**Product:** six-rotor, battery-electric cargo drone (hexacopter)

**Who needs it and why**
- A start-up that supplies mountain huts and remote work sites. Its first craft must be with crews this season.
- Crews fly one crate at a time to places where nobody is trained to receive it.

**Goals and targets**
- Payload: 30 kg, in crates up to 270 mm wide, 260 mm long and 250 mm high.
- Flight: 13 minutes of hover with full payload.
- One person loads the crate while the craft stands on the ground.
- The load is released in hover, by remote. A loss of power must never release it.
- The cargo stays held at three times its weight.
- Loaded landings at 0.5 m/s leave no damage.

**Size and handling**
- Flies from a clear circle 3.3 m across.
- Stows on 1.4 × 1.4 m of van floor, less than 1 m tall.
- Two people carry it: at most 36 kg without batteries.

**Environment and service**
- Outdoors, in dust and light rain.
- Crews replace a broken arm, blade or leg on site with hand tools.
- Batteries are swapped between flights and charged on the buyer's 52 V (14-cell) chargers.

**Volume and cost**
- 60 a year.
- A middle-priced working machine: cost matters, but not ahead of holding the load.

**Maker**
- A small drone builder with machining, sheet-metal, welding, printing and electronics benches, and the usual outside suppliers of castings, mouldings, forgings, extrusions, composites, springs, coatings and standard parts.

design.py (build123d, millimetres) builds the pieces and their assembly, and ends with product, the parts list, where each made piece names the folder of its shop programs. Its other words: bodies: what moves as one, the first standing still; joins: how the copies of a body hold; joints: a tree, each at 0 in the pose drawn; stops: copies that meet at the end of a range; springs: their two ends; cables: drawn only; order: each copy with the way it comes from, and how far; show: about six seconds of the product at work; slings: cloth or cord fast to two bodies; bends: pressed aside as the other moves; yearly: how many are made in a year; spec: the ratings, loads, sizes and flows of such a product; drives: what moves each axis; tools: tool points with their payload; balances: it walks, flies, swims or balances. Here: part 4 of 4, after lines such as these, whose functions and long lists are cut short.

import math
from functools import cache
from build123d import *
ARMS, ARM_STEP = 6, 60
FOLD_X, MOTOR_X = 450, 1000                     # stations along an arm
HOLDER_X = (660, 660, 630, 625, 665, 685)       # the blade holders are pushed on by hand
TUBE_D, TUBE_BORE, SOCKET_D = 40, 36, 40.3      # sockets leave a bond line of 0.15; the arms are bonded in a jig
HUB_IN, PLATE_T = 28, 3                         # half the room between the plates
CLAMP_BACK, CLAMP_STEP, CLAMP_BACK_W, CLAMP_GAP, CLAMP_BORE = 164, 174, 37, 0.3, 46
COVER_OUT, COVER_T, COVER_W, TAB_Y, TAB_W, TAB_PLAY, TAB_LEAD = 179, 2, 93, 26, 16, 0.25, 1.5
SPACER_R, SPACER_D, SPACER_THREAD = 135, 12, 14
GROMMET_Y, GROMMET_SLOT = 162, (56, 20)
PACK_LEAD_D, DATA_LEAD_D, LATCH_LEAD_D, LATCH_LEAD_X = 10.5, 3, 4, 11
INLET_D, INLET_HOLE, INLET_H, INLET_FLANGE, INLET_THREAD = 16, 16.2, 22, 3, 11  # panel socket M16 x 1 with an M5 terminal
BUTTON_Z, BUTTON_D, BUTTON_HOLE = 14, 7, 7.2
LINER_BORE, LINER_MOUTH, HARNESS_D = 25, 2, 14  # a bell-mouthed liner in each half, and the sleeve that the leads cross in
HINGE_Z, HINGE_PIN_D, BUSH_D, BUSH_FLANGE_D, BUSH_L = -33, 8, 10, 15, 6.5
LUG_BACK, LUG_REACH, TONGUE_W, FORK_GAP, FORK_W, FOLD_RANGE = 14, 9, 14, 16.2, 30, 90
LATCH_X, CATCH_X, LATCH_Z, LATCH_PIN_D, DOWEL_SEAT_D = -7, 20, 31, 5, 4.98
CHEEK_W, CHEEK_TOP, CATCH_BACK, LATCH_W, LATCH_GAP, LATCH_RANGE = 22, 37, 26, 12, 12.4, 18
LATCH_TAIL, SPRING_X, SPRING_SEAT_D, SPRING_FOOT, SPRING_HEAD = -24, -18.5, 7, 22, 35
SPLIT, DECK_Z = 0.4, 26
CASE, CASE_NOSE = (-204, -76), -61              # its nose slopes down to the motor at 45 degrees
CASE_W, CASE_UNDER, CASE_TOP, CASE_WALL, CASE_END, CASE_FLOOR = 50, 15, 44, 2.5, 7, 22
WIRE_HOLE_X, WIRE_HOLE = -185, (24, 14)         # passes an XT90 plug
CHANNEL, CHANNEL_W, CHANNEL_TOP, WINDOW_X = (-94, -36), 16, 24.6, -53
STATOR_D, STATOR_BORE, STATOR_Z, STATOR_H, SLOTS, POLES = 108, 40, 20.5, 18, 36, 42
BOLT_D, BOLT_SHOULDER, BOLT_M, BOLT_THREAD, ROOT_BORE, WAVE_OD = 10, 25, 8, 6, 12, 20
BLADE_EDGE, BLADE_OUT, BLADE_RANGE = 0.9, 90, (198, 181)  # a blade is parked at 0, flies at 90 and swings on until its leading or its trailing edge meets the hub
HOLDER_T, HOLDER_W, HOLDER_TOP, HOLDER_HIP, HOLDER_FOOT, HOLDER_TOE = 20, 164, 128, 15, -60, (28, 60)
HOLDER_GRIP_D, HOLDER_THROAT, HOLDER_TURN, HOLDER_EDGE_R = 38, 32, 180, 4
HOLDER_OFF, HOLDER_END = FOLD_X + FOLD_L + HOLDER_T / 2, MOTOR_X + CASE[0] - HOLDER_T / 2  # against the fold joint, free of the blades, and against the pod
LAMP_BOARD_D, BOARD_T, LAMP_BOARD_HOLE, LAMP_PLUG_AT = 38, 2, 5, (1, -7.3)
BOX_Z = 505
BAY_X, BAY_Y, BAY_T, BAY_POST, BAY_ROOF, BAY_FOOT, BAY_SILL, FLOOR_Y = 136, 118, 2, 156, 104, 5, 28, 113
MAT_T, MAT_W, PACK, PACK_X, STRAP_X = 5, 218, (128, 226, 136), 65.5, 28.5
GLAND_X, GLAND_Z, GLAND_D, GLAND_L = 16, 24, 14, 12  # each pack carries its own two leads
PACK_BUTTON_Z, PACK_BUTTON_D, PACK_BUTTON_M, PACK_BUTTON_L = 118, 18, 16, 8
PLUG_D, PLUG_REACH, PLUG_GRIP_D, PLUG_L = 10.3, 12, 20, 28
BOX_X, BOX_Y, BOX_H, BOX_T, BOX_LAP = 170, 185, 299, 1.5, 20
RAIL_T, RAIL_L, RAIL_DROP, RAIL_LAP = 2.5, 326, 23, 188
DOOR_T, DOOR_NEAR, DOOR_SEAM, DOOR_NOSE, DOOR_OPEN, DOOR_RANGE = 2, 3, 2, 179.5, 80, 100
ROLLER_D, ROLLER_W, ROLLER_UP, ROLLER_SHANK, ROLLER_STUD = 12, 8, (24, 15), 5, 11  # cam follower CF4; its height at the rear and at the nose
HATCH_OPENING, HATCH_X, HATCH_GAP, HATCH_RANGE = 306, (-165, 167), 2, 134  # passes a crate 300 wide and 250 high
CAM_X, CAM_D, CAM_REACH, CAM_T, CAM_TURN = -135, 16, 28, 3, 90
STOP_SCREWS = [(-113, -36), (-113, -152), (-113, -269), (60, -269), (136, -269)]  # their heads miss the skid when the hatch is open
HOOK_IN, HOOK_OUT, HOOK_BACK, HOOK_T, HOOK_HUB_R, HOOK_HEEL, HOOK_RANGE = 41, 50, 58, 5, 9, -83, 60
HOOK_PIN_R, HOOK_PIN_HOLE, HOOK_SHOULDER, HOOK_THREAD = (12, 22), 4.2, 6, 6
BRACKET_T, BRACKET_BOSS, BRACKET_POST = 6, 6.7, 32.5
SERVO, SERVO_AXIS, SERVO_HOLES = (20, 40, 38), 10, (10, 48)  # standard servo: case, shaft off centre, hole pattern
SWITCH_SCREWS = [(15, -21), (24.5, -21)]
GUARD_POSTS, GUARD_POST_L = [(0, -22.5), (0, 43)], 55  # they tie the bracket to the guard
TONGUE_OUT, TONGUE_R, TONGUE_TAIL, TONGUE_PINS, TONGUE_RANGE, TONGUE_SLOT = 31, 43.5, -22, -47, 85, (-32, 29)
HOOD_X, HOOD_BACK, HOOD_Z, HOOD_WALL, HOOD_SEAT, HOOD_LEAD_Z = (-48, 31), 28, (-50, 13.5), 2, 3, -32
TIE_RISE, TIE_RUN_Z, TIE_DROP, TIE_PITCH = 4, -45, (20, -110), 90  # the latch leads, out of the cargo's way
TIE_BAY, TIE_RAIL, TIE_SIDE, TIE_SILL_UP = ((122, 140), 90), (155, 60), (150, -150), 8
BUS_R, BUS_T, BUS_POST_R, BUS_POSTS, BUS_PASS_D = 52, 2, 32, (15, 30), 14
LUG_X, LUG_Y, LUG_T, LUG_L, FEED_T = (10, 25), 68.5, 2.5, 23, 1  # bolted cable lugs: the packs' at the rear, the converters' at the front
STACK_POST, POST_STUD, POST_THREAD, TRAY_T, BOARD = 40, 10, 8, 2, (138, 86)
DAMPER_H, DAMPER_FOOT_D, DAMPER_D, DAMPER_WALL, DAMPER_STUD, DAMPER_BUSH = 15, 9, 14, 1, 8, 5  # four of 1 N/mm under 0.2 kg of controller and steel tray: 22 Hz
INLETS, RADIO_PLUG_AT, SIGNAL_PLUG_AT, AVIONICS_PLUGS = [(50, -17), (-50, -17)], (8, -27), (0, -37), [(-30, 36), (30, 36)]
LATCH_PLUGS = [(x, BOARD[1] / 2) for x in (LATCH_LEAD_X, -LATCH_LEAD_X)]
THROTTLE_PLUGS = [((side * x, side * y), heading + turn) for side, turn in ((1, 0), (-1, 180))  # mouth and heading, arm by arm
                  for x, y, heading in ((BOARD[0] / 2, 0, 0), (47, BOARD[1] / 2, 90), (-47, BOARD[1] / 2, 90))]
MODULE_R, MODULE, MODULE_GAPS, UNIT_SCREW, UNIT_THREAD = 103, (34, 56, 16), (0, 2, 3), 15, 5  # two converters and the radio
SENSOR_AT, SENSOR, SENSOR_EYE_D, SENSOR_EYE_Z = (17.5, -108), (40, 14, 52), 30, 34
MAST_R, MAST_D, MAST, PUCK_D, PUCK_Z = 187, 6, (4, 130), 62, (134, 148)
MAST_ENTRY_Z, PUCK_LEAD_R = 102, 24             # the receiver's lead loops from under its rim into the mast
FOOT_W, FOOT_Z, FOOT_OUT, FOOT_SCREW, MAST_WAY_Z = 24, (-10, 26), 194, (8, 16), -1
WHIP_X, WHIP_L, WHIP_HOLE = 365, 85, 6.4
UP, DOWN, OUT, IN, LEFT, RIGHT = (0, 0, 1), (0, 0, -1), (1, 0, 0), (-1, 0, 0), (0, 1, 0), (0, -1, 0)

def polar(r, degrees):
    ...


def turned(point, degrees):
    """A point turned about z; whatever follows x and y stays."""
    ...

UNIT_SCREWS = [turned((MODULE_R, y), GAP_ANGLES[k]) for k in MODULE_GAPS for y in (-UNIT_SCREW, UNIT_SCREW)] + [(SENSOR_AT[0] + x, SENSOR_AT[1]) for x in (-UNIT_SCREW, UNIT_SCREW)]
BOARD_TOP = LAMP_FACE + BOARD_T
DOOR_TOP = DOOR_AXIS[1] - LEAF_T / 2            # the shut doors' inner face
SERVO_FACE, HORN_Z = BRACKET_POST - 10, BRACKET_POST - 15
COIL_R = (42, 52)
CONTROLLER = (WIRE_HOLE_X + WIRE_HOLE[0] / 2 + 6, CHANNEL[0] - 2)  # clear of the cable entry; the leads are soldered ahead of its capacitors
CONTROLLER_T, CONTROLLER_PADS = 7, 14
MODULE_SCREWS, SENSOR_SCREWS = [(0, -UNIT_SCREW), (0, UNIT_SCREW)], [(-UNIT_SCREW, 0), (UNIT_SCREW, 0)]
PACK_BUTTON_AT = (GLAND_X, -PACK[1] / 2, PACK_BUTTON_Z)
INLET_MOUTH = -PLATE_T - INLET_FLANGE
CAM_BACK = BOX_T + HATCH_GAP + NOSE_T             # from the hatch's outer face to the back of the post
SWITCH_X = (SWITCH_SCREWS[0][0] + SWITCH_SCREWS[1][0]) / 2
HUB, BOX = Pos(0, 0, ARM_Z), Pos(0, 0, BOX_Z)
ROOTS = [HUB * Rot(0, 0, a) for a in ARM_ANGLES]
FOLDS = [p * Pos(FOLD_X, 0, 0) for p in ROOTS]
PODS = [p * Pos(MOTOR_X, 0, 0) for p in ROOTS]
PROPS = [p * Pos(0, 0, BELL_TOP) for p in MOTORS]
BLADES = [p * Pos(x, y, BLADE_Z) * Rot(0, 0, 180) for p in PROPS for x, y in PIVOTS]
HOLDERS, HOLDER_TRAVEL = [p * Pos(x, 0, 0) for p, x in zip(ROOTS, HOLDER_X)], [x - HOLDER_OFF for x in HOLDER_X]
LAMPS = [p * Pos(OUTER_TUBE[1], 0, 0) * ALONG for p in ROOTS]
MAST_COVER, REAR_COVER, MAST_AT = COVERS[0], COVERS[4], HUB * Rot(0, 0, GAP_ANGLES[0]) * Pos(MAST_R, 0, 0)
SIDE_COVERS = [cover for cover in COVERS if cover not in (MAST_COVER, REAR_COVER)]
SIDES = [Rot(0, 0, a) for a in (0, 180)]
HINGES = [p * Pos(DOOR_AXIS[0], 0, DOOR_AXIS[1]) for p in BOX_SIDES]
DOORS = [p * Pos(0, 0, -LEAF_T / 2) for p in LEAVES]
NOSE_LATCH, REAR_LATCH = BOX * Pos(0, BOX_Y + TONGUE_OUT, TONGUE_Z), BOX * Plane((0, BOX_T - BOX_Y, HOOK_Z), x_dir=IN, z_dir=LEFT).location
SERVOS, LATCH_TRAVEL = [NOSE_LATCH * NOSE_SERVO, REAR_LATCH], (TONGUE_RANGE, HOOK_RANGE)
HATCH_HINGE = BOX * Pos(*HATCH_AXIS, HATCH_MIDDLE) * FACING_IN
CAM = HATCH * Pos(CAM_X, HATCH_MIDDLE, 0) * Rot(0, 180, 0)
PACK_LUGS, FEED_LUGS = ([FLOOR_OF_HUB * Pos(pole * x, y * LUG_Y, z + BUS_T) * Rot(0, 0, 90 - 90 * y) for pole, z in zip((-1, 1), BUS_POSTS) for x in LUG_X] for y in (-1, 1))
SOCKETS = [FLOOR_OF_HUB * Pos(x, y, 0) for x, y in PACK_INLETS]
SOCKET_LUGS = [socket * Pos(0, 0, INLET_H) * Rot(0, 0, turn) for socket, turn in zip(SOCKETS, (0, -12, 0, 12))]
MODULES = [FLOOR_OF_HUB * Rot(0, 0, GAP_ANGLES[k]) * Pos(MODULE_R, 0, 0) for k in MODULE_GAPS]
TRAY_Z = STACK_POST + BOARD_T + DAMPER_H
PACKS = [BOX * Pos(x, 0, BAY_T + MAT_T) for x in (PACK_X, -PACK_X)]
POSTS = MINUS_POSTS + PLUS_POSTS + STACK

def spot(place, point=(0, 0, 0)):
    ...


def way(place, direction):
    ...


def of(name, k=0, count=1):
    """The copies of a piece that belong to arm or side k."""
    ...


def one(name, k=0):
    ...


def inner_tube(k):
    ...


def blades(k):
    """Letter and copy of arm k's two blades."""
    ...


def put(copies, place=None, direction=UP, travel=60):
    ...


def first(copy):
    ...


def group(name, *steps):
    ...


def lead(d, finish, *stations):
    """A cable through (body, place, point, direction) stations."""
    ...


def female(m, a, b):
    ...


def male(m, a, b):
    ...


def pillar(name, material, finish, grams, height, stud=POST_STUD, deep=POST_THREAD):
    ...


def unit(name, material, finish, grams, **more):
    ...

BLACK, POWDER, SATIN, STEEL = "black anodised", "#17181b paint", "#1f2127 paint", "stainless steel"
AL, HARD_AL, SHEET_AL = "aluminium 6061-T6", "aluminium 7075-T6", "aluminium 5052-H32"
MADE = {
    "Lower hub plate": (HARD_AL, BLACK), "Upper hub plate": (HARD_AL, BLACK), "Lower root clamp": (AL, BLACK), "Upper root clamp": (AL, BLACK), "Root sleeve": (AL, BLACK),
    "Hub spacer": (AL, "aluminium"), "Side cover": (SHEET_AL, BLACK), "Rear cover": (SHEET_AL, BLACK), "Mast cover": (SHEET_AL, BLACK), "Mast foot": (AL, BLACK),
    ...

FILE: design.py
STANDARD = {
    "Clamp bolt, thread lock": "ISO4762 M5x30", "Lower plate screw, thread lock": "ISO7380 M5x12", "Upper plate screw, thread lock": "ISO7380 M5x12",
    "Spacer screw, thread lock": "ISO7380 M6x12", "Foot screw, thread lock": "ISO7380 M3x20", "Key screw, thread lock": "ISO7380 M5x12", "Post nut": "ISO10511 M4",
    "Canopy standoff": "STANDOFF M4x10", "Busbar screw, nylon patch": "ISO7380 M4x8", "Tray screw, nylon patch": "ISO7380 M4x6", "Tube screw, thread lock": "ISO7380 M3x5", "Pin clip": "DIN6799 6",
    "Latch pin": "ISO2338 5x22", "Catch pin": "ISO2338 5x22", "Cap screw, thread lock": "ISO4762 M4x25", "Strap screw, thread lock": "ISO4762 M4x20",
    "Motor screw, thread lock": "ISO4762 M4x14", "Bearing outer ring": "BEARING 6002", "Bearing inner ring": "BEARING 6002", "Lamp seal": "ORING 38x1.5", "Dome screw, nylon patch": "ISO4762 M3x10",
    "Socket bolt, thread lock": "ISO7380 M6x45", "Leg bolt": "ISO7380 M5x45", "Leg nut": "ISO7040 M5", "Bay bolt, thread lock": "ISO7380 M6x16", "Bay rivet": "RIVET 3x4",
    "Front rivet": "RIVET 3x3.5", "Rail nut": "CLINCH M5", "Box bolt, thread lock": "ISO7380 M5x10", "Corner rivet": "RIVET 3x3", "Rail rivet": "RIVET 4x4",
    "Hinge rivet": "RIVET 3x2.5", "Door rivet": "RIVET 3x3", "Servo screw, thread lock": "ISO7380 M3x8", "Switch screw, thread lock": "ISO4762 M2x12",
    "Canopy screw, nylon patch": "ISO7380 M4x8", "Canopy washer": "NYLON M4", "Lid screw, thread lock": "ISO7380 M3x8", "Hub screw, thread lock": "ISO7380 M4x40", "Bar screw, thread lock": "ISO7380 M4x10",
    "Bracket screw, thread lock": "ISO7380 M4x6", "Guard screw, thread lock": "ISO7380 M4x8", "Nose bracket screw, thread lock": "ISO7380 M4x10", "Foot nut": "CLINCH M3",
    "Lug bolt": "ISO7380 M5x12", "Lug nut": "ISO7040 M5", "Unit screw, nylon patch": "ISO7380 M3x8", "Pod dowel": "ISO2338 5x10", "Nose rivet": "RIVET 3x4", "Post rivet": "RIVET 3x5",
    "Hatch rivet": "RIVET 3x2.5", "Hatch pad": "FOOT 8x2.2", "Stop screw, thread lock": "ISO7380 M4x8", "Guard nut": "CLINCH M4", "Hood screw, thread lock": "ISO7380 M3x8", "Check screw": "ISO7380 M4x12",
    "Check nut": "ISO10511 M4", "Box washer": "ISO7089 M5"}
MOTOR_KIT = "frameless outrunner motor 108 x 18, 36 slots, 42 poles, 100 rpm/V, 52 V 4000 W, sensorless"
SERVO_KIT, HINGE_KIT, SWITCH_KIT = "metal-geared servo 40 x 20 with potentiometer, 7.4 V 20 W, 6 N m", "piano hinge 40 x 320", "sealed microswitch with lever 5 V"
HATCH_KIT, CAM_KIT, SOCKET_KIT = "piano hinge 40 x 272", "quarter-turn cam latch with wing knob and detents, M16 x 1", "XT90 socket, keyed, 90 A, 120 A for a minute"
PACK_KIT = "lithium battery in a hard case with handle, power button and two sleeved 4 AWG leads, 14S 51.8 V 30 Ah, with 300 A fuse, protection, thermistor, precharge and CAN"
INLET_THREADS = [male(INLET_D, (0, 0, -PLATE_T), (0, 0, 8)), female(5, (0, 0, INLET_H), (0, 0, INLET_H - INLET_THREAD))]
FEET = lambda points: [female(3, (*p, 0), (*p, UNIT_THREAD + 1)) for p in points]
UNITS = {
    # The carbon tubes come ground to 0.05, cut and drilled
    "Inner tube": unit("carbon fibre tube 40 x 36 x 270", "carbon fibre", SATIN, 100), "Antenna tube": unit("carbon fibre tube 40 x 36 x 270, with antenna hole", "carbon fibre", SATIN, 100),
    "Outer tube": unit("carbon fibre tube 40 x 36 x 600", "carbon fibre", SATIN, 220), "Mast": unit("carbon fibre tube 6 x 4.5 x 126, with cable slot", "carbon fibre", SATIN, 3),
    "GNSS antenna": unit("GNSS receiver with compass 5 V 0.5 W", "ABS", "black plastic", 45), "Whip antenna": unit("whip antenna 2.4 GHz", "TPE", "black plastic", 9),
    "Arming button": unit("sealed push button with LED 5 V, M7 x 0.75", "stainless steel 304", STEEL, 5, threads=[male(BUTTON_D, (0, 0, 0), (0, 0, -8))]),
    "Button nut": unit("panel nut M7 x 0.75", "stainless steel 304", STEEL, 0.5, threads=[female(BUTTON_D, (0, 0, 0), (0, 0, 2))]),
    "Latch lead grommet": unit("slit cable entry grommet 56 x 20, two holes of 4", "rubber EPDM", "black rubber", 6),
    "Plus socket": unit("panel battery socket 10.3 mm, keyed for plus, 350 A, M16 x 1, with M5 terminal", "PA6-GF30", "#b01820 plastic", 18, threads=INLET_THREADS),
    "Minus socket": unit("panel battery socket 10.3 mm with two pilot pins, keyed for minus, 350 A, M16 x 1, with M5 terminal", "PA6-GF30", "black plastic", 18, threads=INLET_THREADS),
    "Socket nut": unit("panel nut M16 x 1", "stainless steel 304", STEEL, 3, threads=[female(INLET_D, (0, 0, 0), (0, 0, 3))]),
    "Cover plug": unit("round rubber blanking plug 8", "rubber EPDM", "black rubber", 0.4),
    "Pod grommet": unit("slit rubber edge liner 24 x 14", "rubber EPDM", "black rubber", 0.5), "Cable clip": unit("self-adhesive cable clip for 4 mm", "PA6", "black plastic", 0.7),
    "Wave washer": unit("three-wave spring washer 10.4 x 20 x 0.3, 1.8 free, 80 N at 0.9", "stainless spring steel 301", STEEL, 0.3),
    "Preload washer": unit("bearing preload wave washer 15.3 x 20 x 0.3, 2 free, 100 N at 1", "stainless spring steel 301", STEEL, 0.3),
    "Dome washer": unit("nylon sealing washer 3 x 5.6 x 0.5", "PA6", "white plastic", 0.01), "Bay washer": unit("extra large washer ISO 7094 M6, 6.6 x 22 x 2", "stainless steel 304", STEEL, 5.5),
    "Mast grommet": unit("rubber cable sleeve 6 x 3.4", "rubber EPDM", "black rubber", 0.3), "Port plug": unit("oval rubber blanking plug 22 x 9", "rubber EPDM", "#d8c832 rubber", 2),
    "Short insulator": pillar("insulating standoff M4 x 15, brass stud and bush", "PA6-GF30", "white plastic", 3, BUS_POSTS[0]),
    "Tall insulator": pillar("insulating standoff M4 x 30, brass stud and bush", "PA6-GF30", "white plastic", 4, BUS_POSTS[1]),
    "Board post": pillar("standoff M4 x 40", AL, "aluminium", 5, STACK_POST), "Guard post": pillar("standoff M4 x 55", AL, "aluminium", 7, GUARD_POST_L, BRACKET_T),
    "Tray damper": pillar("hollow silicone damping ball 14 x 15, 1 N/mm, M4 stud and bush", "silicone", "blue rubber", 3, DAMPER_H, DAMPER_STUD, DAMPER_BUSH),
    "Arm socket": unit(SOCKET_KIT, "PA6", "yellow plastic", 3), "Socket contact": unit(SOCKET_KIT, "brass C260", "brass", 1.4),
    "Arm plug": unit("XT90 plug, keyed, 90 A, 120 A for a minute", "PA6", "yellow plastic", 7),
    "Pack lug": unit("tinned crimp lug 25 mm2, M5", "copper", "tin", 9), "Feed lug": unit("tinned crimp lug 1.5 mm2, M5", "copper", "tin", 1),
    "Fused lug": unit("tinned ring lug M5 with sealed in-line fuse 5 A 125 V", "copper", "tin", 3),
    "Flight controller": unit("flight controller with three IMUs and barometer 5 V 5 W", "ABS", "grey plastic", 95),
    "Power module": unit("potted DC converter 18 to 100 V to 12 V 120 W, with surge clamp and bus voltage output", AL, "aluminium", 70, threads=FEET(MODULE_SCREWS)),
    "Radio": unit("radio link 2.4 GHz 12 V 5 W", AL, "dark grey paint", 55, threads=FEET(MODULE_SCREWS)),
    "Current sensor": unit("Hall current sensor 500 A 5 V", "PBT-GF30", "blue plastic", 45, threads=FEET(SENSOR_SCREWS)),
    "Fold bush": unit("flanged bronze bush with PTFE lining 8 x 10 x 7.5", "phosphor bronze", "bronze", 2),
    "Speed controller": unit("potted sensorless motor controller board 14S, 80 A, 150 A peak, with overcurrent cut-out and 12 V lamp output", AL, "dark green plastic", 110),
    "Motor stator": unit(MOTOR_KIT, "electrical steel M270-35A", "steel", 390), "Stator winding": unit(MOTOR_KIT, "copper", "copper", 180),
    "Rotor magnets": unit("42 neodymium arc magnets N42SH on their carrier, 115 x 109 x 18", "neodymium", "nickel", 120),  # the frameless motor's rotor
    "Shaft snap ring": unit("circlip DIN 471 15 x 1", "spring steel", "blackened steel", 1, flexible=True),
    "Pivot bolt, thread lock": unit("ground shoulder screw 10 x 25, class 12.9, zinc flake coated, low head, short thread M8 x 6", "alloy steel 42CrMo4", "zinc steel", 23,
                                    threads=[male(BOLT_M, (0, 0, -BOLT_SHOULDER), (0, 0, -BOLT_SHOULDER - BOLT_THREAD))]),
    "Propeller blade CW": unit("folding propeller blade for a 36.5 inch rotor, clockwise, carbon-filled nylon, eye 12 x 13, 4,500 rpm", "carbon fibre", "#1d1d1e plastic", 124),
    "Propeller blade CCW": unit("folding propeller blade for a 36.5 inch rotor, anticlockwise, carbon-filled nylon, eye 12 x 13, 4,500 rpm", "carbon fibre", "#1d1d1e plastic", 124),
    "Root bush": unit("bronze bush with PTFE lining 10 x 12 x 13", "phosphor bronze", "bronze", 4), "Root washer": unit("PTFE washer 10 x 26 x 1", "PTFE", "dark grey plastic", 1),
    "Battery pack": unit(PACK_KIT, "ABS", "#101216 plastic", 9000, threads=[female(PACK_BUTTON_M, PACK_BUTTON_AT, Vector(PACK_BUTTON_AT) + Vector(LEFT) * (PACK_BUTTON_L + 2))]),
    "Pack button": unit(PACK_KIT, "ABS", "#b01820 plastic", 2, threads=[male(PACK_BUTTON_M, (0, 0, 0), (0, 0, -PACK_BUTTON_L))]),
    "Plus plug": unit("locking battery plug 10.3 mm, keyed for plus, 350 A", "PA6", "#b01820 plastic", 35), "Minus plug": unit("locking battery plug 10.3 mm with two pilot pins, keyed for minus, 350 A", "PA6", "black plastic", 35),
    "Check strap": unit("rubber check strap 20 x 3, 130 between its eyes", "rubber EPDM", "black rubber", 10), "Hook washer": unit("PTFE washer 6 x 12 x 0.8", "PTFE", "white plastic", 0.2),
    "Check sleeve": unit("flanged spacer sleeve 4.2 x 6 x 3, flange 14 x 1", "stainless steel 304", STEEL, 1.5), "Battery strap": unit("webbing strap 25 mm with cam buckle", "fabric", "black fabric", 35),
    "Fixed hinge leaf": unit(HINGE_KIT, SHEET_AL, BLACK, 30), "Door hinge leaf": unit(HINGE_KIT, SHEET_AL, BLACK, 20),
    "Hatch fixed leaf": unit(HATCH_KIT, SHEET_AL, BLACK, 26), "Hatch hinge leaf": unit(HATCH_KIT, SHEET_AL, BLACK, 17),
    "Cam latch housing": unit(CAM_KIT, "PA6-GF30", "black plastic", 3, threads=[male(CAM_D, (0, 0, 0), (0, 0, 0.2 - CAM_BACK))]), "Cam latch knob": unit(CAM_KIT, "PA6-GF30", "black plastic", 5),
    "Cam latch nut": unit("panel nut M16 x 1", "stainless steel 304", STEEL, 3, threads=[female(CAM_D, (0, 0, 0), (0, 0, 3))]), "Cam latch tongue": unit(CAM_KIT, "stainless steel 304", STEEL, 11),
    "Door roller": unit("sealed stainless cam follower CF4, 12 x 8", "stainless steel 420", STEEL, 8, threads=[male(4, (0, 0, -ROLLER_SHANK), (0, 0, -ROLLER_STUD))]),  # thread-locked
    "Hook pivot, thread lock": unit("shoulder screw 6 x 6, M5 x 6", "stainless steel 304", STEEL, 5, threads=[male(5, (0, 0, -HOOK_SHOULDER), (0, 0, -HOOK_SHOULDER - HOOK_THREAD))]),
    "Latch servo": unit(SERVO_KIT, AL, "#8a1c1c paint", 70), "Servo horn": unit(SERVO_KIT, AL, "aluminium", 6),
    "Door switch": unit(SWITCH_KIT, "PBT-GF30", "black plastic", 3), "Switch lever": unit(SWITCH_KIT, "stainless spring steel 301", STEEL, 0.3, flexible=True)}

pieces = {name: {"folder": name.lower().replace(" ", "_"), "material": material, "finish": finish} for name, (material, finish) in MADE.items()}
pieces |= {name: {"bought": size} for name, size in STANDARD.items()} | UNITS
for name in ("Tube screw, thread lock", "Latch pin", "Catch pin", "Pod dowel", "Canopy standoff"):  # the standoffs are of hardened stainless, to clinch in 7075
    pieces[name]["finish"] = STEEL
bodies, joins, joints, stops, springs, drives, order, cables = {"frame": []}, [], [], [], [], [], [], []

# The six arms
for k, (root, fold, pod) in enumerate(zip(ROOTS, FOLDS, PODS)):
    n, this = k + 1, lambda name, k=k: one(name, k)
    tube, screws, bushes = inner_tube(k), of("Tube screw, thread lock", k, 4), of("Fold bush", k, 2)
    outers, inners, contacts = (of(name, k, 2) for name in ("Bearing outer ring", "Bearing inner ring", "Socket contact"))
    bodies[f"arm {n}"] = [*map(this, ("Outer fold half", "Catch pin", "Outer tube", "Motor mount", "Pod dowel", "Mount cap", "Case strap", "Speed controller", "Pod grommet", "Case lid", "Port plug", "Motor base",
                                      "Bearing spacer", "Motor stator", "Stator winding", "Lamp holder", "Lamp seal", "Lamp board", "Lamp dome")),
                          *screws[2:], *bushes, *outers, this("Spigot liner"), *of("Cap screw, thread lock", k, 4), *of("Strap screw, thread lock", k, 2), *of("Lid screw, thread lock", k, 4),
                          *of("Motor screw, thread lock", k, 4), *of("Dome washer", k, 2), *of("Dome screw, nylon patch", k, 2)]
    bodies[f"fold latch {n}"], bodies[f"holder {n}"] = [this("Fold latch")], [this("Foam holder")]
    bodies[f"rotor {n}"] = [*map(this, ("Motor bell", "Motor shaft", "Shaft snap ring", "Preload washer", "Flux ring", "Rotor magnets", "Propeller hub", "Propeller plate")),
                            *inners, *of("Hub screw, thread lock", k, 4), *of("Pivot bolt, thread lock", k, 2), *of("Root washer", k, 4), *of("Wave washer", k, 2)]
    joins += [[this(a), this(b), how] for a, b, how in (
        ("Root sleeve", "Upper root clamp", "clamp"), ("Root sleeve", "Lower root clamp", "clamp"), ("Outer tube", "Outer fold half", "glue"), ("Latch pin", "Inner fold half", "press"),
        ("Catch pin", "Outer fold half", "press"), ("Pin clip", "Fold pin", "snap"), ("Outer tube", "Motor mount", "clamp"), ("Outer tube", "Mount cap", "clamp"),
        ("Outer tube", "Case strap", "clamp"), ("Speed controller", "Motor mount", "glue"), ("Port plug", "Case lid", "press"), ("Motor stator", "Motor base", "glue"),
        ("Motor shaft", "Motor bell", "press"), ("Shaft snap ring", "Motor shaft", "snap"), ("Flux ring", "Motor bell", "glue"), ("Rotor magnets", "Flux ring", "glue"),
        ("Lamp holder", "Outer tube", "glue"), ("Arm plug", "Arm socket", "press"), ("Pod grommet", "Motor mount", "press"), ("Pod dowel", "Motor mount", "press"))]
    joins += [[tube, this("Root sleeve"), "glue"], [tube, this("Inner fold half"), "glue"], [this("Canopy standoff"), "Upper hub plate-1", "press"]]
    joins += [[c, this("Outer fold half"), "press"] for c in bushes] + [[c, this("Motor base"), "press"] for c in outers]
    joins += [[c, this("Motor shaft"), "press"] for c in inners]  # a light push fit, so that the bell can be drawn off
    joins += [[contact, bar, "solder"] for contact, bar in zip(contacts, of("Busbar", 0, 2))]
    freed = {f"holder {n}.slide": HOLDER_TRAVEL[k]}
    joints += [
        {"name": f"holder {n}", "type": "turn-slide", "on": f"arm {n}", "moves": f"holder {n}", "at": spot(HOLDERS[k]), "axis": way(root, IN),
         "range": {"slide": [HOLDER_X[k] - HOLDER_END, HOLDER_TRAVEL[k]], "turn": [0, HOLDER_TURN]}, "after": freed, "holds_by": [this("Foam holder"), this("Outer tube")]},
        {"name": f"fold latch {n}", "type": "hinge", "on": "frame", "moves": f"fold latch {n}", "at": spot(fold, (LATCH_X, 0, LATCH_Z)), "axis": way(root, RIGHT), "range": [0, LATCH_RANGE]},
        # In flight the thrust shuts the joint's faces; on the ground the latch carries the arm, and lowered by hand it hangs by its weight
        {"name": f"fold {n}", "type": "hinge", "on": "frame", "moves": f"arm {n}", "at": spot(fold, (0, 0, HINGE_Z)), "axis": way(root, LEFT), "range": [0, FOLD_RANGE],
         "after": {f"fold latch {n}": LATCH_RANGE}, "holds_by": [this("Fold latch"), this("Catch pin")]},
        {"name": f"rotor {n}", "type": "hinge", "on": f"arm {n}", "moves": f"rotor {n}", "at": spot(PROPS[k]), "axis": list(UP if k % 2 else DOWN),
         "after": freed | {f"holder {n}.turn": HOLDER_TURN, f"blade {n}a": BLADE_OUT, f"blade {n}b": BLADE_OUT}}]
    for i, (letter, blade) in enumerate(blades(k)):
        bodies[f"blade {n}{letter}"] = [blade, one("Root bush", 2 * k + i)]
        joins += [[one("Root bush", 2 * k + i), blade, "press"]]
        joints += [{"name": f"blade {n}{letter}", "type": "hinge", "on": f"rotor {n}", "moves": f"blade {n}{letter}", "at": spot(BLADES[2 * k + i]), "axis": list(UP if i else DOWN),
                    "range": [0, BLADE_RANGE[(k + i) % 2]], "after": freed, "holds_by": [one("Root washer", 4 * k + 2 * i), blade]}]
    stops += [{"joint": f"holder {n}.slide", "at": HOLDER_TRAVEL[k], "between": [this("Foam holder"), this("Outer fold half")]},
              {"joint": f"holder {n}.slide", "at": HOLDER_X[k] - HOLDER_END, "between": [this("Foam holder"), this("Motor mount")]}]
    stops += [{"joint": f"fold {n}", "at": end, "between": [this("Outer fold half"), this("Inner fold half")]} for end in (0, FOLD_RANGE)]
    stops += [{"joint": f"fold latch {n}", "at": 0, "between": [this("Fold latch"), this("Catch pin")]},
              {"joint": f"fold latch {n}", "at": LATCH_RANGE, "between": [this("Fold latch"), this("Inner fold half")]}]
    springs += [{"copy": this("Latch spring"), "from": ["frame", spot(fold, (SPRING_X, 0, SPRING_FOOT))], "to": [f"fold latch {n}", spot(fold, (SPRING_X, 0, SPRING_HEAD))]}]
    drives += [{"joint": f"rotor {n}", "by": [this("Motor stator"), this("Rotor magnets")], "rated": 6, "peak": 9, "speed": 4200 * 6}]  # direct: 5 N m hovers at 3,100 rpm, 9 lifts 240 N at 4,150
    order += [
        group(f"outer arm {n}", first(this("Outer fold half")), put(this("Spigot liner"), root, OUT), put(bushes[0], root, LEFT, 15), put(bushes[1], root, RIGHT, 15), put(this("Catch pin"), root, LEFT, 30),
              put(this("Outer tube"), root, OUT), put(screws[2], root, LEFT, 15), put(screws[3], root, RIGHT, 15)),
        group(f"bell {n}", first(this("Motor bell")), put(this("Motor shaft")), put(this("Flux ring"), None, DOWN, 30), put(this("Rotor magnets"), None, DOWN, 30)),
        # The bell goes in while the base's bore is open: a sleeve in it backs the upper inner ring and guides the shaft against the magnets' pull.
        # The lower bearing follows under a punch on both its rings, with the base in a collet and the shaft's head on the anvil, so that no ball carries the press.
        group(f"motor {n}", first(this("Motor base")), put([outers[1], inners[1]], None, DOWN, 45), put([this("Motor stator"), this("Stator winding")], travel=35),
              put(this("Preload washer"), travel=15), put(f"@bell {n}"), put(this("Bearing spacer"), None, DOWN, 35), put([outers[0], inners[0]], None, DOWN, 20),
              put(this("Shaft snap ring"), None, DOWN, 10)),
        group(f"pod {n}", first(this("Motor mount")), put(this("Pod dowel"), travel=20), put(this("Speed controller"), travel=30), put(this("Case lid"), travel=20), put(of("Lid screw, thread lock", k, 4), travel=15),
              put(this("Port plug"), travel=10), put(this("Pod grommet"), None, DOWN, 30), put(f"@motor {n}", travel=30), put(of("Motor screw, thread lock", k, 4), None, DOWN, 40)),
        group(f"lamp {n}", first(this("Lamp holder")), put(this("Lamp seal"), root, OUT, 10), put(this("Lamp board"), root, OUT, 10), put(this("Lamp dome"), root, OUT, 20),
              put(of("Dome washer", k, 2), root, OUT, 25), put(of("Dome screw, nylon patch", k, 2), root, OUT, 35)),
        group(f"arm {n}", first(this("Inner fold half")), put(this("Fold liner"), root, IN), put(tube, root, IN), put(screws[0], root, LEFT, 15), put(screws[1], root, RIGHT, 15), put(this("Root sleeve"), root, IN, 100),
              *([] if k % 3 else [put(one("Whip antenna", k // 3), root, DOWN, 15)]), put(f"@outer arm {n}", root, OUT, 40), put(this("Fold pin"), root, LEFT, 45),
              put(this("Pin clip"), root, DOWN, 20), put(this("Latch spring"), travel=25), {"put": [this("Fold latch")], "path": [way(root, (0.4, 0, 0)), [0, 0, 25]]}, put(this("Latch pin"), root, LEFT, 30),
              put(f"@pod {n}", travel=40), put([this("Mount cap"), this("Case strap")], None, DOWN, 40),  # the pod's leads are drawn through the arm as it goes on
              put(of("Cap screw, thread lock", k, 4) + of("Strap screw, thread lock", k, 2), None, DOWN, 40), put(f"@lamp {n}", root, OUT, 40)),
        *[group(f"blade {n}{letter}", first(blade), put(one("Root bush", 2 * k + i), travel=15)) for i, (letter, blade) in enumerate(blades(k))],
        group(f"propeller {n}", first(this("Propeller hub")), put(of("Root washer", k, 4)[::2], travel=20), *[put(f"@blade {n}{letter}", travel=30) for letter in ("ba" if k % 2 else "ab")],
              put(of("Root washer", k, 4)[1::2], travel=10), put(of("Wave washer", k, 2), travel=10), put(this("Propeller plate"), travel=10), put(of("Pivot bolt, thread lock", k, 2), travel=35))]
joins += [[one("Whip antenna", k), one("Antenna tube", k), "glue"] for k in range(2)]

# The two sides: skids and doors
slings = []
for k, side in enumerate(SIDES):
    n, this = k + 1, lambda name, k=k: one(name, k)
    bodies[f"door {n}"] = [*map(this, ("Door", "Door hinge leaf", "Door bar")), *of("Door rivet", k, 4), *of("Bar screw, thread lock", k, 4), *of("Door roller", k, 2),
                           *[one(f"Check {name}", 2 + k) for name in ("screw", "sleeve", "nut")]]
    # The hooks hold the doors shut. Released, the cargo's weight throws them open and the straps catch them; they swing free until the crew shuts them on the ground
    joints += [{"name": f"door {n}", "type": "hinge", "on": "frame", "moves": f"door {n}", "at": spot(HINGES[k]), "axis": way(side, LEFT),
                "range": [DOOR_OPEN - DOOR_RANGE, DOOR_OPEN], "holds_by": "load"}]
    stops += [{"joint": f"door {n}", "at": DOOR_OPEN, "between": [this("Door"), "Box end-1"]}]
    slings += [[this("Check strap"), "frame", f"door {n}"]]
    joins += [[this("Skid brace"), this("Skid"), "weld"],  # TIG
              *[[this(f"{name} plug"), this(f"{name} socket"), "press"] for name in ("Plus", "Minus")],
              [this("Battery strap"), this("Battery pack"), "tie"], [this("Battery strap"), "Bay floor-1", "tie"]]  # drawn tight by a cam buckle
    joins += [[nut, this("Bay side"), "press"] for nut in of("Rail nut", k, 4)] + [[nut, "Latch guard-1", "press"] for nut in of("Guard nut", k, 2)]
    order += [
        group(f"skid {n}", first(this("Skid")), put(this("Skid brace"), side, (0.29, 0, -0.957), 60)),
        group(f"bay side {n}", first(this("Bay side")), put(of("Rail nut", k, 4), side, IN, 10)),
        group(f"door {n}", first(this("Door")), put(this("Door bar"), DOORS[k], UP, 30), put(of("Bar screw, thread lock", k, 4), DOORS[k], DOWN, 15),
              put(one("Door roller", 2 * k), None, LEFT, 20), put(one("Door roller", 2 * k + 1), None, RIGHT, 30),
              put([this("Door hinge leaf"), this("Fixed hinge leaf")], DOORS[k], UP, 20), put(of("Door rivet", k, 4), DOORS[k], DOWN, 15)),
        group(f"box side {n}", first(this("Box side")), put(this("Box rail"), side, IN, 20), put(of("Rail rivet", k, 3), side, OUT, 15),
              put(f"@door {n}", side, IN, 30), put(of("Hinge rivet", k, 4), side, OUT, 15), *([] if k else [put(of("Cable clip", 2, 2), travel=15), put("Cable clip-4", None, OUT, 15)]))]

# The two door latches: nose and rear
for k, (hook, servo, travel) in enumerate(zip(("Nose hook-1", "Door hook-1"), SERVOS, LATCH_TRAVEL)):
    name, motor = f"door latch {k + 1}", [one("Latch servo", k), one("Servo horn", k)]
    bodies[name] = [hook, motor[1]]
    joints += [{"name": name, "type": "hinge", "on": "frame", "moves": name, "at": spot(servo, (0, 0, BRACKET_BOSS + HOOK_T / 2)), "axis": way(servo, UP if k else DOWN), "range": [0, travel]}]
    drives += [{"joint": name, "by": motor, "rated": 3, "peak": 6, "speed": 300}]
bodies["door latch 1"] += ["Hook pad-1"]
order += [
    group("nose latch", first("Nose bracket-1"), put("Hook pad-1", travel=10), put("Nose hook-1", travel=15), put("Hook washer-1", travel=10), put("Hook pivot, thread lock-1", travel=20),
          put(["Latch servo-1", "Servo horn-1"], None, DOWN, 40), put(of("Servo screw, thread lock", 0, 4), None, DOWN, 40)),
    group("box end 1", first("Box nose-1"), put("@nose latch", None, LEFT, 30), put(of("Nose bracket screw, thread lock", 0, 3), None, RIGHT, 15),
          put("Latch hood-1", None, LEFT, 70), put(of("Hood screw, thread lock", 0, 2), None, LEFT, 25), put("Cable clip-3", None, LEFT, 25)),
    group("guard", first("Latch guard-1"), *[put(of("Guard nut", k, 2), side, IN, 10) for k, side in enumerate(SIDES)], put(of("Check strap", 0, 2), None, DOWN, 20),
          put(of("Check sleeve", 0, 2), None, DOWN, 10), put(of("Check screw", 0, 2), None, DOWN, 20), put(of("Check nut", 0, 2), travel=10)),
    group("box end 2", first("Box end-1"), put("Latch bracket-1", None, LEFT, 20), put(of("Bracket screw, thread lock", 0, 3), None, RIGHT, 15),
          *[put([one("Door switch", k), one("Switch lever", k)], None, LEFT, 15) for k in range(2)], put(of("Switch screw, thread lock", 0, 4), None, LEFT, 20),
          put("Door hook-1", None, LEFT, 35), put("Hook pivot, thread lock-2", None, LEFT, 35), put(of("Guard post", 0, 2), None, LEFT, 35),
          put(["Latch servo-2", "Servo horn-2"], None, LEFT, 60), put(of("Servo screw, thread lock", 1, 4), None, LEFT, 40), put(of("Cable clip", 0, 2), None, LEFT, 15),
          put("@guard", None, LEFT, 70), put(of("Guard screw, thread lock", 0, 2), None, LEFT, 15))]

# The loading hatch
bodies["hatch"] = ["Hatch-1", "Hatch hinge leaf-1", "Cam latch housing-1", "Cam latch nut-1", *of("Hatch rivet", 0, 4), *of("Hatch pad", 0, 2),
                   "Hatch stop-1", *of("Stop screw, thread lock", 0, len(STOP_SCREWS))]
bodies["hatch latch"] = ["Cam latch knob-1", "Cam latch tongue-1"]
joints += [{"name": "hatch", "type": "hinge", "on": "frame", "moves": "hatch", "at": spot(HATCH_HINGE), "axis": list(DOWN), "range": [0, HATCH_RANGE],
            "after": {"hatch latch": CAM_TURN}, "holds_by": ["Cam latch tongue-1", "Box nose-1"]},
           {"name": "hatch latch", "type": "hinge", "on": "hatch", "moves": "hatch latch", "at": spot(CAM), "axis": list(LEFT), "range": [0, CAM_TURN],
            "holds_by": ["Cam latch knob-1", "Cam latch housing-1"]}]
stops += [{"joint": "hatch", "at": 0, "between": ["Hatch pad-1", "Box nose-1"]}, {"joint": "hatch", "at": HATCH_RANGE, "between": ["Hatch-1", "Skid-1"]}]
joins += [[pad, "Hatch-1", "glue"] for pad in of("Hatch pad", 0, 2)]
order += [group("hatch", first("Hatch-1"), put(["Hatch hinge leaf-1", "Hatch fixed leaf-1"], None, OUT, 40), put(of("Hatch rivet", 0, 4), None, LEFT, 15),
                put(["Cam latch housing-1", "Cam latch knob-1"], None, LEFT, 20), put(["Cam latch nut-1"] + of("Hatch pad", 0, 2), None, RIGHT, 15),
                put("Hatch stop-1", None, RIGHT, 20), put(of("Stop screw, thread lock", 0, len(STOP_SCREWS)), None, LEFT, 15))]

joins += [["Mast-1", "Mast foot-1", "glue"], ["GNSS antenna-1", "Mast-1", "glue"]]
joins += [["Mast grommet-1", "Mast cover-1", "press"], ["Latch lead grommet-1", "Lower hub plate-1", "press"]]  # grommets and port plugs hold by their lips
joins += [[nut, "Mast cover-1", "press"] for nut in of("Foot nut", 0, 2)] + [[one("Cover plug", k), one("Side cover", k), "press"] for k in range(4)]
# The covers are bedded in polyurethane sealant, which holds them upright for the upper plate; the same bead shuts the clamps' slits from inside.
joins += [[cover, "Lower hub plate-1", "glue"] for cover in (*of("Side cover", 0, 4), "Rear cover-1", "Mast cover-1")]
joins += [["Canopy gasket-1", "Upper hub plate-1", "glue"], ["Bay mat-1", "Bay floor-1", "glue"], ["Flight controller-1", "Avionics tray-1", "glue"],  # all on acrylic tape
          *[[one("Cable clip", k), wall, "glue"] for k, wall in enumerate(["Box end-1"] * 2 + ["Box nose-1", "Box side-1"] + ["Box rail-1"] * 2 + ["Bay front-1"] * 2)]]
order += [
    group("busbars", first("Busbar-1"), *[put([one("Arm socket", k), *of("Socket contact", k, 2)], ROOTS[k], OUT, 20) for k in range(ARMS)], put("Busbar-2", travel=20),
          put(of("Pack lug", 0, 4) + of("Feed lug", 0, 2) + of("Fused lug", 0, 2), travel=30), put(of("Lug bolt", 0, 8), travel=30), put(of("Lug nut", 0, 8), None, DOWN, 30)),
    group("mast", first("Mast cover-1"), put(of("Foot nut", 0, 2), MAST_COVER, DOWN, 15), put("Mast foot-1", MAST_COVER, UP, 20), put(of("Foot screw, thread lock", 0, 2), MAST_COVER, UP, 25),
          put("Mast grommet-1", MAST_COVER, DOWN, 15)),
    group("rear cover", first("Rear cover-1"), put("Arming button-1", REAR_COVER, UP, 25), put("Button nut-1", REAR_COVER, DOWN, 20)),
    group("upper plate", first("Upper hub plate-1"), put(of("Canopy standoff", 0, ARMS), None, DOWN, 15), put("Canopy gasket-1", travel=15)),
    group("bay", first("Bay floor-1"), put("@bay side 1", travel=30), put("@bay side 2", travel=30), *[put(of("Bay rivet", k, 2), SIDES[k], OUT, 15) for k in range(2)],
          put("Bay front-1", None, LEFT, 15), put(of("Front rivet", 0, 4), None, LEFT, 15), put(of("Cable clip", 3, 2), None, LEFT, 15), put("Bay mat-1", travel=20)),
    group("box", first("@box end 2"), put("@box side 1", None, OUT, 120), put("@box side 2", None, IN, 120), put("@box end 1", None, LEFT, 90),
          *[put(of("Corner rivet", k, 4), SIDES[k], OUT, 15) for k in range(2)], put(of("Nose rivet", 0, 4), None, IN, 15),
          *[put(of("Guard screw, thread lock", k + 1, 2), SIDES[k], OUT, 15) for k in range(2)],
          *[put(one(f"Check {name}", 2 + k), DOORS[k], side, 15) for k in range(2) for name, side in (("screw", DOWN), ("sleeve", UP), ("nut", UP))],
          put("@hatch", travel=300), put(of("Post rivet", 0, 4), None, OUT, 15), put("Cam latch tongue-1", None, RIGHT, 15)),
    first("Lower hub plate-1"), put("Latch lead grommet-1", travel=10), put(of("Minus socket", 0, 2) + of("Plus socket", 0, 2), None, DOWN, 30), put(of("Socket nut", 0, 4), travel=30),
    put(of("Lower root clamp", 0, ARMS), travel=30), put(of("Lower plate screw, thread lock", 0, 4 * ARMS), None, DOWN, 20),
    *[put(f"@arm {k + 1}") for k in range(ARMS)], put(of("Key screw, thread lock", 0, ARMS), None, DOWN, 20), put(of("Upper root clamp", 0, ARMS), travel=40),
    put(of("Clamp bolt, thread lock", 0, 2 * ARMS)), put(of("Short insulator", 0, 3) + of("Tall insulator", 0, 3) + of("Board post", 0, 4), travel=40),
    put(of("Post nut", 0, len(POSTS)), None, DOWN, 15), put("@busbars"), put(of("Busbar screw, nylon patch", 0, 6), travel=30),
    *[put(one("Arm plug", k), ROOTS[k], OUT, 20) for k in range(ARMS)], put(of("Power module", 0, 2) + ["Radio-1", "Current sensor-1"]),
    put(of("Unit screw, nylon patch", 0, len(UNIT_SCREWS)), None, DOWN, 15), put(of("Pack lug", 1, 4), travel=40), put(of("Lug bolt", 2, 4), travel=40), put("Power board-1", travel=40),
    put(of("Tray damper", 0, 4), travel=30), put("Avionics tray-1", travel=20), put(of("Tray screw, nylon patch", 0, 4), travel=15), put("Flight controller-1", travel=20),
    put(of("Side cover", 0, 4), travel=70), *[put(one("Cover plug", k), cover, UP, 10) for k, cover in enumerate(SIDE_COVERS)],
    put("@rear cover", travel=70), put("@mast", travel=70), put(of("Hub spacer", 0, ARMS), travel=70),
    put(of("Leg socket", 0, 2), None, DOWN, 30), put(of("Socket bolt, thread lock", 0, 2), None, DOWN), put("@skid 1", None, OUT, 120), put("@skid 2", None, IN, 120),
    put(of("Leg bolt", 0, 8), None, DOWN), put(of("Leg nut", 0, 8), travel=70), put("@bay", None, DOWN, 700),
    {"put": of("Bay washer", 0, 4), "path": [[0, 0, -80], [0, -300, 0]]}, put(of("Bay bolt, thread lock", 0, 4), None, DOWN, 220),
    put("@upper plate", travel=50), put(of("Upper plate screw, thread lock", 0, 4 * ARMS) + of("Spacer screw, thread lock", 0, ARMS), travel=20),
    put("@box", None, DOWN, 520), *[put(of(name, k, 4), SIDES[k], OUT, 20) for k in range(2) for name in ("Box washer", "Box bolt, thread lock")], put("Mast-1", travel=40), put("GNSS antenna-1", travel=20),
    {"put": ["Canopy-1"], "path": [[0, 0, 30], [-420, 0, 0]]}, put(of("Canopy washer", 0, ARMS), travel=10), put(of("Canopy screw, nylon patch", 0, ARMS), travel=15)]
for k, root in enumerate(ROOTS):
    order += [put(f"@propeller {k + 1}", travel=30), put(of("Hub screw, thread lock", k, 4), travel=45),
              {"put": [one("Foam holder", k)], "path": [way(root, (HOLDER_T / 4 - HOLDER_TRAVEL[k], 0, 0)), [0, 0, 200]]}]
order += [*[put([one("Battery pack", k), one("Pack button", k)], None, RIGHT, 260) for k in range(2)], {"put": of("Battery strap", 0, 2), "in_place": "tied"},
          put(of("Plus plug", 0, 2) + of("Minus plug", 0, 2), None, DOWN, 20)]

# Supply rails
#   52 V (58.8 full), 250 A, 500 A briefly: two packs in parallel, each with its 300 A fuse, by its own leads and 350 A plugs to the sockets in the lower plate, and by 4 AWG links to the busbars; the plus leads pass the current sensor.
#   12 V, 10 A, twice: each power module, fused at the busbar, to its own half of the power board; either half alone flies the craft, and feeds the radio through a diode.
#   5 V, 3 A, twice: each half of the power board to the flight controller, which feeds GNSS, current sensor, arming button and door switches.
#   7.4 V, 3 A, twice: each half of the power board to one latch servo.
#   12 V, 0.12 A: each speed controller to its lamp board.
# Each motor: its speed controller (85 A from the bus, 150 A peak in a phase), fed by an XT90 and two 10 AWG wires, three phase wires to the stator, throttle by a twisted lead from the power board.
# The flight controller reads the bus voltage from both power modules, and cells, charge and temperature from each pack's CAN pair, which runs in the minus lead's sleeve to the pilot pins; it returns or lands when they run low.
# Each servo: a five-core lead from the power board; the rear one also serves both door switches, in series. The motor stop is on the remote; a controller stops when its signal fails.
BOARD_Z, (MINUS_Z, PLUS_Z) = STACK_POST + BOARD_T - HUB_IN, [z + BUS_T / 2 - HUB_IN for z in BUS_POSTS]
COIL_X, COIL_RADIUS, COIL_PITCH, COIL_QUARTERS = 172, 11, 70, 10  # the leads lie coiled in the inner tube: they give 70 mm, and the fold takes 55
HARNESS = (385, 520)                            # a stiff sleeve, tied to the leads, carries them across the fold and pushes them back


def coil(first_angle):
    turns = [(COIL_X + COIL_PITCH * i / 4, first_angle + 90 * i) for i in range(COIL_QUARTERS + 1)]
    return [((x, *polar(COIL_RADIUS, a)), (COIL_PITCH, *polar(2 * math.pi * COIL_RADIUS * (0 < i < COIL_QUARTERS), a + 90))) for i, (x, a) in enumerate(turns)]


for k, (root, pod) in enumerate(zip(ROOTS, PODS)):
    arm, entry, pads = f"arm {k + 1}", MOTOR_X + WIRE_HOLE_X, MOTOR_X + CONTROLLER[0] + CONTROLLER_PADS
    mouth, heading = THROTTLE_PLUGS[k]
    across = lambda y, z: [(body, root, (x, y, z), OUT) for body, x in (("frame", HARNESS[0]), ("frame", FOLD_X - 25), (arm, FOLD_X + 25), (arm, HARNESS[1]))]
    cables += [lead(HARNESS_D, "black", *across(0, 0))]
    for d, colour, y, z, start, loop, phase in ((5.5, "red", 3, -2, (root, (BUS_R + 36, 0, PLUS_Z - BUS_T), OUT), 0, 210), (5.5, "black", -3, -2, (root, (BUS_R + 36, 0, MINUS_Z + BUS_T), OUT), -8, 330),
                                                (3, "white", 0, 3.5, (HUB, (*mouth, BOARD_Z + 2.5), turned(OUT, heading)), 16, 90)):
        cables += [lead(d, colour, ("frame", *start), ("frame", root, (128, -y, loop), OUT), *[("frame", root, p, t) for p, t in coil(phase)], *across(y, z),
                        (arm, root, (entry - 40, y, z - 4), OUT), (arm, root, (entry - 5 * (not y), y, CASE_FLOOR - 3), (1, 0, 1.6)),
                        (arm, root, (pads, 3 * y, CASE_FLOOR + CONTROLLER_T + d / 2), (1, 0, -0.15)))]
    cables += [lead(4, "black", (arm, pod, (CONTROLLER[1], y, CASE_FLOOR + 2.2), OUT), (arm, pod, (CASE[1] - CASE_END, y, TUBE_D / 2 + 2.3), OUT), (arm, pod, (WINDOW_X - 3, y, TUBE_D / 2 + 2.3), OUT),
                    (arm, pod, (-COIL_R[0] - 2, y, TUBE_D / 2 + 14.3), UP), (arm, pod, (-COIL_R[0] - 2, y, DECK_Z + STATOR_Z - 5), UP)) for y in (-4.5, 0, 4.5)]
    for colour, s in (("red", 0.6), ("black", -0.6)):
        u, v = LAMP_PLUG_AT
        cables += [lead(1, colour, (arm, root, (MOTOR_X + CONTROLLER[0], s, CASE_FLOOR + 4), IN), (arm, root, (entry + 9, s, CASE_FLOOR - 3), DOWN), (arm, root, (entry + 30, s, 0), OUT),
                        (arm, LAMPS[k], (s, 0, -10), UP), (arm, LAMPS[k], (s, 0, BOARD_TOP + 3), UP),
                        (arm, LAMPS[k], (u / 2 + s, v / 2, BOARD_TOP + 6.7), (u, v, 0)), (arm, LAMPS[k], (u + s, v, BOARD_TOP + 3), DOWN))]
TRAY_TOP, RADIO_AT = TRAY_Z + TRAY_T - HUB_IN, MODULES[2]
# A pack's leads go with it, so that nothing hangs in the bay's mouth once the plugs are out. The inner two cross, one behind the other.
PACK_LEADS = [(0, -1, (8, -189, 562), (-0.5, -0.3, 0.8)), (1, -1, (-73, -174, 572), (0.3, -0.3, 0.9)), (1, 1, (-25, -173, 566), (0.6, -0.2, 0.8)), (0, 1, (73, -174, 572), (-0.3, -0.3, 0.9))]
for (pack, pole, bend, heading), socket, inner, lug in zip(PACK_LEADS, SOCKETS, SOCKET_LUGS, PACK_LUGS):
    cables += [lead(PACK_LEAD_D, "black", ("frame", PACKS[pack], (pole * GLAND_X, -PACK[1] / 2 - GLAND_L, GLAND_Z), RIGHT), ("frame", Pos(), bend, heading),
                    ("frame", socket, (0, 0, INLET_MOUTH - PLUG_L), UP)),
               lead(PACK_LEAD_D, "red" if pole > 0 else "black", ("frame", inner, (0, LUG_L, 4.5), LEFT), ("frame", lug, (0, LUG_L, 4.5), RIGHT))]
for side, socket, converter, inlet, lugs in zip((1, -1), SOCKETS, MODULES, INLETS, ((FEED_LUGS[0], FEED_LUGS[3]), (FEED_LUGS[1], FEED_LUGS[2]))):
    cables += [lead(DATA_LEAD_D, "black", ("frame", socket, (0, INLET_D / 2 - 1, 14), LEFT), ("frame", HUB, (-44 + side * 3, -116, -14), (-0.5, 1, 0.2)),
                    ("frame", HUB, (-40 + side * 3, -72, 26), (0.4, 1, 0.7)), ("frame", HUB, (-20 + side * 3, -24, TRAY_TOP + 10), LEFT))]
    cables += [lead(2.5, colour, ("frame", lug, (0, LUG_L, rise), LEFT), ("frame", HUB, (side * 42, 108, z - HUB_IN), (side, -0.2, 0)), ("frame", converter, (0, side * MODULE[1] / 2, z), (0, -side, 0)))
               for colour, lug, rise, z in zip(("black", "red"), lugs, (2.25, 3.5), (4, 9))]
    cables += [lead(3.5, "black", ("frame", converter, (-6, -side * 20, MODULE[2]), UP), ("frame", HUB, (side * 72, 0, BOARD_Z + 30), (-side, -1, 0)), ("frame", HUB, (*inlet, BOARD_Z + 10), DOWN)),
               lead(2.5, "black", ("frame", converter, (-10, 0, MODULE[2]), UP), ("frame", HUB, (side * 64, 22, TRAY_TOP + 14), (-side, -1, 0)), ("frame", HUB, (side * 36, 0, TRAY_TOP + 10), (-side, 0, 0)))]
cables += [lead(3.5, "black", ("frame", RADIO_AT, (-8, 20, MODULE[2]), UP), ("frame", HUB, (-20, -58, BOARD_Z + 14), (1, 0.3, 0)), ("frame", HUB, (*RADIO_PLUG_AT, BOARD_Z + 7), (0, 1, -1)))]
cables += [lead(3, "black", ("frame", HUB, (x, y, BOARD_Z + 6), UP), ("frame", HUB, (x, y, TRAY_TOP - 1), UP), ("frame", HUB, (x, math.copysign(24, y), TRAY_TOP + 11), (0, -y, 0)))
           for x, y in (*AVIONICS_PLUGS, SIGNAL_PLUG_AT)]
cables += [lead(2.2, "black", ("frame", MAST_AT, (0, PUCK_LEAD_R, PUCK_Z[0] + 1.5), (0, -0.5, -1)), ("frame", MAST_AT, (0, MAST_D / 2, MAST_ENTRY_Z + 1), (0, -0.5, -1)),
                ("frame", MAST_AT, (0, 0, MAST_ENTRY_Z - 12), DOWN), ("frame", MAST_AT, (0, 0, 6), DOWN), ("frame", MAST_AT, (-8, 0, MAST_WAY_Z), IN), ("frame", MAST_AT, (-14, 0, MAST_WAY_Z), IN), ("frame", MAST_AT, (-52, -14, 8), IN),
                ("frame", HUB, (90, 24, HUB_IN - 6), (-1, -0.5, 0.6)), ("frame", HUB, (36, 10, TRAY_TOP + 10), IN)),
           lead(2.5, "black", ("frame", HUB, (0, 14 - COVER_OUT + COVER_T, BUTTON_Z), LEFT), ("frame", HUB, (-12, -SPACER_R, 18), LEFT), ("frame", HUB, (-10, -100, 20), LEFT),
                ("frame", HUB, (-10, -24, TRAY_TOP + 10), LEFT)),
           lead(2.5, "black", ("frame", HUB, (SENSOR_AT[0], SENSOR_AT[1] + SENSOR[1] / 2, SENSOR[2] - 2 - HUB_IN), LEFT), ("frame", HUB, (12, -60, TRAY_TOP + 8), LEFT), ("frame", HUB, (10, -24, TRAY_TOP + 10), LEFT)),
           lead(2.5, "black", ("frame", RADIO_AT, (-10, 8, MODULE[2]), UP), ("frame", HUB, (-50, -52, TRAY_TOP + 10), (1, 1, 0)), ("frame", HUB, (-31, -24, TRAY_TOP + 10), LEFT))]
WHIP_RUN = lambda root: [("frame", root, (CLAMP_BACK, 0, 0), OUT), ("frame", root, (WHIP_X - 25, 0, 0), OUT), ("frame", root, (WHIP_X, 0, 5 - TUBE_D / 2), (1, 0, -1))]
cables += [lead(2, "black", ("frame", RADIO_AT, (8, -20, MODULE[2]), UP), *WHIP_RUN(ROOTS[3])),
           lead(2, "black", ("frame", RADIO_AT, (8, 20, MODULE[2]), UP), ("frame", HUB, (0, -122, 24), OUT), ("frame", HUB, (98, -56, 10), (1, 1.7, 0)), *WHIP_RUN(ROOTS[0]))]
SERVO_SIDE, WALL_Y, SIDE_X, LEAD_Z = SERVO_FACE + SERVO[2] - 8, BOX_T + TIE_RISE - BOX_Y, BOX_X + TIE_RISE, DOOR_TOP + TIE_SILL_UP
# Both latch leads come down the bay's front. One goes on down the outside of the box and under the sill, the other on top of a rail and behind the guard.
TO_THE_NOSE = [(BOX, (150, 140, 36), (1, 0.4, -0.8)), (BOX, (SIDE_X, TIE_SIDE[0], -2), DOWN), (BOX, (SIDE_X, *TIE_SIDE), DOWN), (BOX, (SIDE_X, TIE_SIDE[0], LEAD_Z + 26), DOWN),
               (BOX, (SIDE_X + 2, BOX_Y - 9, LEAD_Z), LEFT), (BOX, (BOX_X - 11, BOX_Y + 8, LEAD_Z), IN), (BOX, (TIE_PITCH, BOX_Y + TIE_RISE, LEAD_Z), IN),
               (NOSE_LATCH, (HOOD_X[1], TIE_RISE - TONGUE_OUT, HOOD_LEAD_Z), IN), (SERVOS[0], (SERVO[0] / 2, 4, SERVO_SIDE), IN)]
TO_THE_REAR = [(BOX, (160, 128, 22), (1, -1, -3)), (BOX, (162, BAY_Y - 12, TIE_RISE), RIGHT), *[(BOX, (TIE_RAIL[0], y * TIE_RAIL[1], TIE_RISE), RIGHT) for y in (1, -1)], (BOX, (161, -BAY_Y, TIE_RISE), RIGHT),
               (BOX, (TIE_RAIL[0], 3 - RAIL_L / 2, TIE_RISE), (-0.3, -1, 0)), (BOX, (142, WALL_Y + 2, -14), (-0.6, -0.3, -1)), (BOX, (TIE_PITCH + 25, WALL_Y, TIE_RUN_Z), IN), (BOX, (25 - TIE_DROP[0], WALL_Y, TIE_RUN_Z), IN),
               (BOX, (-TIE_DROP[0], WALL_Y, TIE_RUN_Z - 25), DOWN), (REAR_LATCH, (TIE_DROP[0], 85, TIE_RISE), RIGHT), (REAR_LATCH, (TIE_DROP[0] + 11, 44, 36), (0.1, -1, 0.7)),
               (REAR_LATCH, (SERVO[0] / 2, 16, SERVO_SIDE), IN)]

for hand, (x, y), tie, run in zip((-1, 1), LATCH_PLUGS, TIE_BAY[0], (TO_THE_NOSE, TO_THE_REAR)):
    cables += [lead(LATCH_LEAD_D, "black", ("frame", HUB, (x, y, BOARD_Z + 3), LEFT), ("frame", HUB, (x, 100, BOARD_Z + 3), LEFT), ("frame", HUB, (x, SPACER_R + 6, 6), (0, 1, -0.6)), ("frame", HUB, (x, GROMMET_Y, -HUB_IN), DOWN),
                    ("frame", BOX, (70, 150 + 4 * hand, 136 + 2 * hand), (1, -0.4, -0.2)), ("frame", BOX, (tie, BAY_Y + BOX_T + TIE_RISE, TIE_BAY[1]), DOWN), *[("frame", *station) for station in run])]
SWITCH_TOP, SWITCH_LINK_Y = SWITCH_SCREWS[0][1] + 6, SWITCH_SCREWS[0][1] + 4
cables += [lead(2, "black", *[("frame", REAR_LATCH, p, t) for p, t in stations]) for stations in (
    (((SERVO[0] / 2, 6, SERVO_SIDE - 5), OUT), ((28, -2, 26), (0, -0.4, -1)), ((27, SWITCH_TOP, BRACKET_T + 3.2), RIGHT)),
    (((SWITCH_X, SWITCH_LINK_Y, BRACKET_T + 6.4), UP), ((0, -14, 45), IN), ((-SWITCH_X, SWITCH_LINK_Y, BRACKET_T + 6.4), DOWN)))]


def everywhere(joint, value, count=ARMS):
    return {joint.format(k + 1): value for k in range(count)}


product = {
    "name": "Cargo hexacopter drone, 30 kg payload", "yearly": 60, "pieces": pieces, "bodies": bodies, "joins": joins, "joints": joints, "stops": stops, "springs": springs,
    "bends": [[one("Switch lever", k), one("Door roller", 2 * k + 1)] for k in range(2)], "slings": slings, "drives": drives, "cables": cables, "order": order, "balances": True,
    "tools": [{"on": "Box rail-1", "at": [0, 0, BOX_Z - BOX_H / 2], "payload_kg": 30}],  # the cargo lies on the shut doors
    "show": [{"move": {f"holder {k + 1}.slide": far for k, far in enumerate(HOLDER_TRAVEL)} | everywhere("door {}", DOOR_OPEN, 2), "seconds": 0.6},
             {"move": everywhere("holder {}.turn", HOLDER_TURN) | {"door latch 1": TONGUE_RANGE, "door latch 2": HOOK_RANGE, "hatch latch": CAM_TURN}, "seconds": 0.5},
             {"move": everywhere("blade {}a", BLADE_OUT) | everywhere("blade {}b", BLADE_OUT) | {"hatch": 100}, "seconds": 0.7},
             {"move": {"hatch": 0}, "seconds": 0.4}, {"move": {"hatch latch": 0}, "seconds": 0.2},
             {"light": True, "move": everywhere("rotor {}", 1080), "seconds": 1.2, "steady": True},
             {"move": everywhere("rotor {}", 1440) | everywhere("door latch {}", 0, 2), "seconds": 0.4, "steady": True},
             {"move": everywhere("rotor {}", 2160) | everywhere("door {}", 0, 2), "seconds": 0.8, "steady": True},
             {"move": everywhere("blade {}a", 0) | everywhere("blade {}b", 0) | everywhere("holder {}.turn", 0), "seconds": 0.6},
             {"move": everywhere("holder {}.slide", 0) | everywhere("fold latch {}", LATCH_RANGE), "seconds": 0.4},
             {"move": everywhere("fold {}", FOLD_RANGE), "seconds": 1}],
    "spec": {"grams": 45500,
             "volts": 52, "watts": 10500, "run_hours": 0.22, "use": "aircraft, outdoor", "rpm": 3000,
             "loads": [{"on": "Motor base-1", "newtons": 240, "way": list(UP)}, *[{"on": hook, "newtons": 150, "way": list(DOWN)} for hook in ("Nose hook-1", "Door hook-1")]]},  # a rotor's full thrust; half the cargo
}
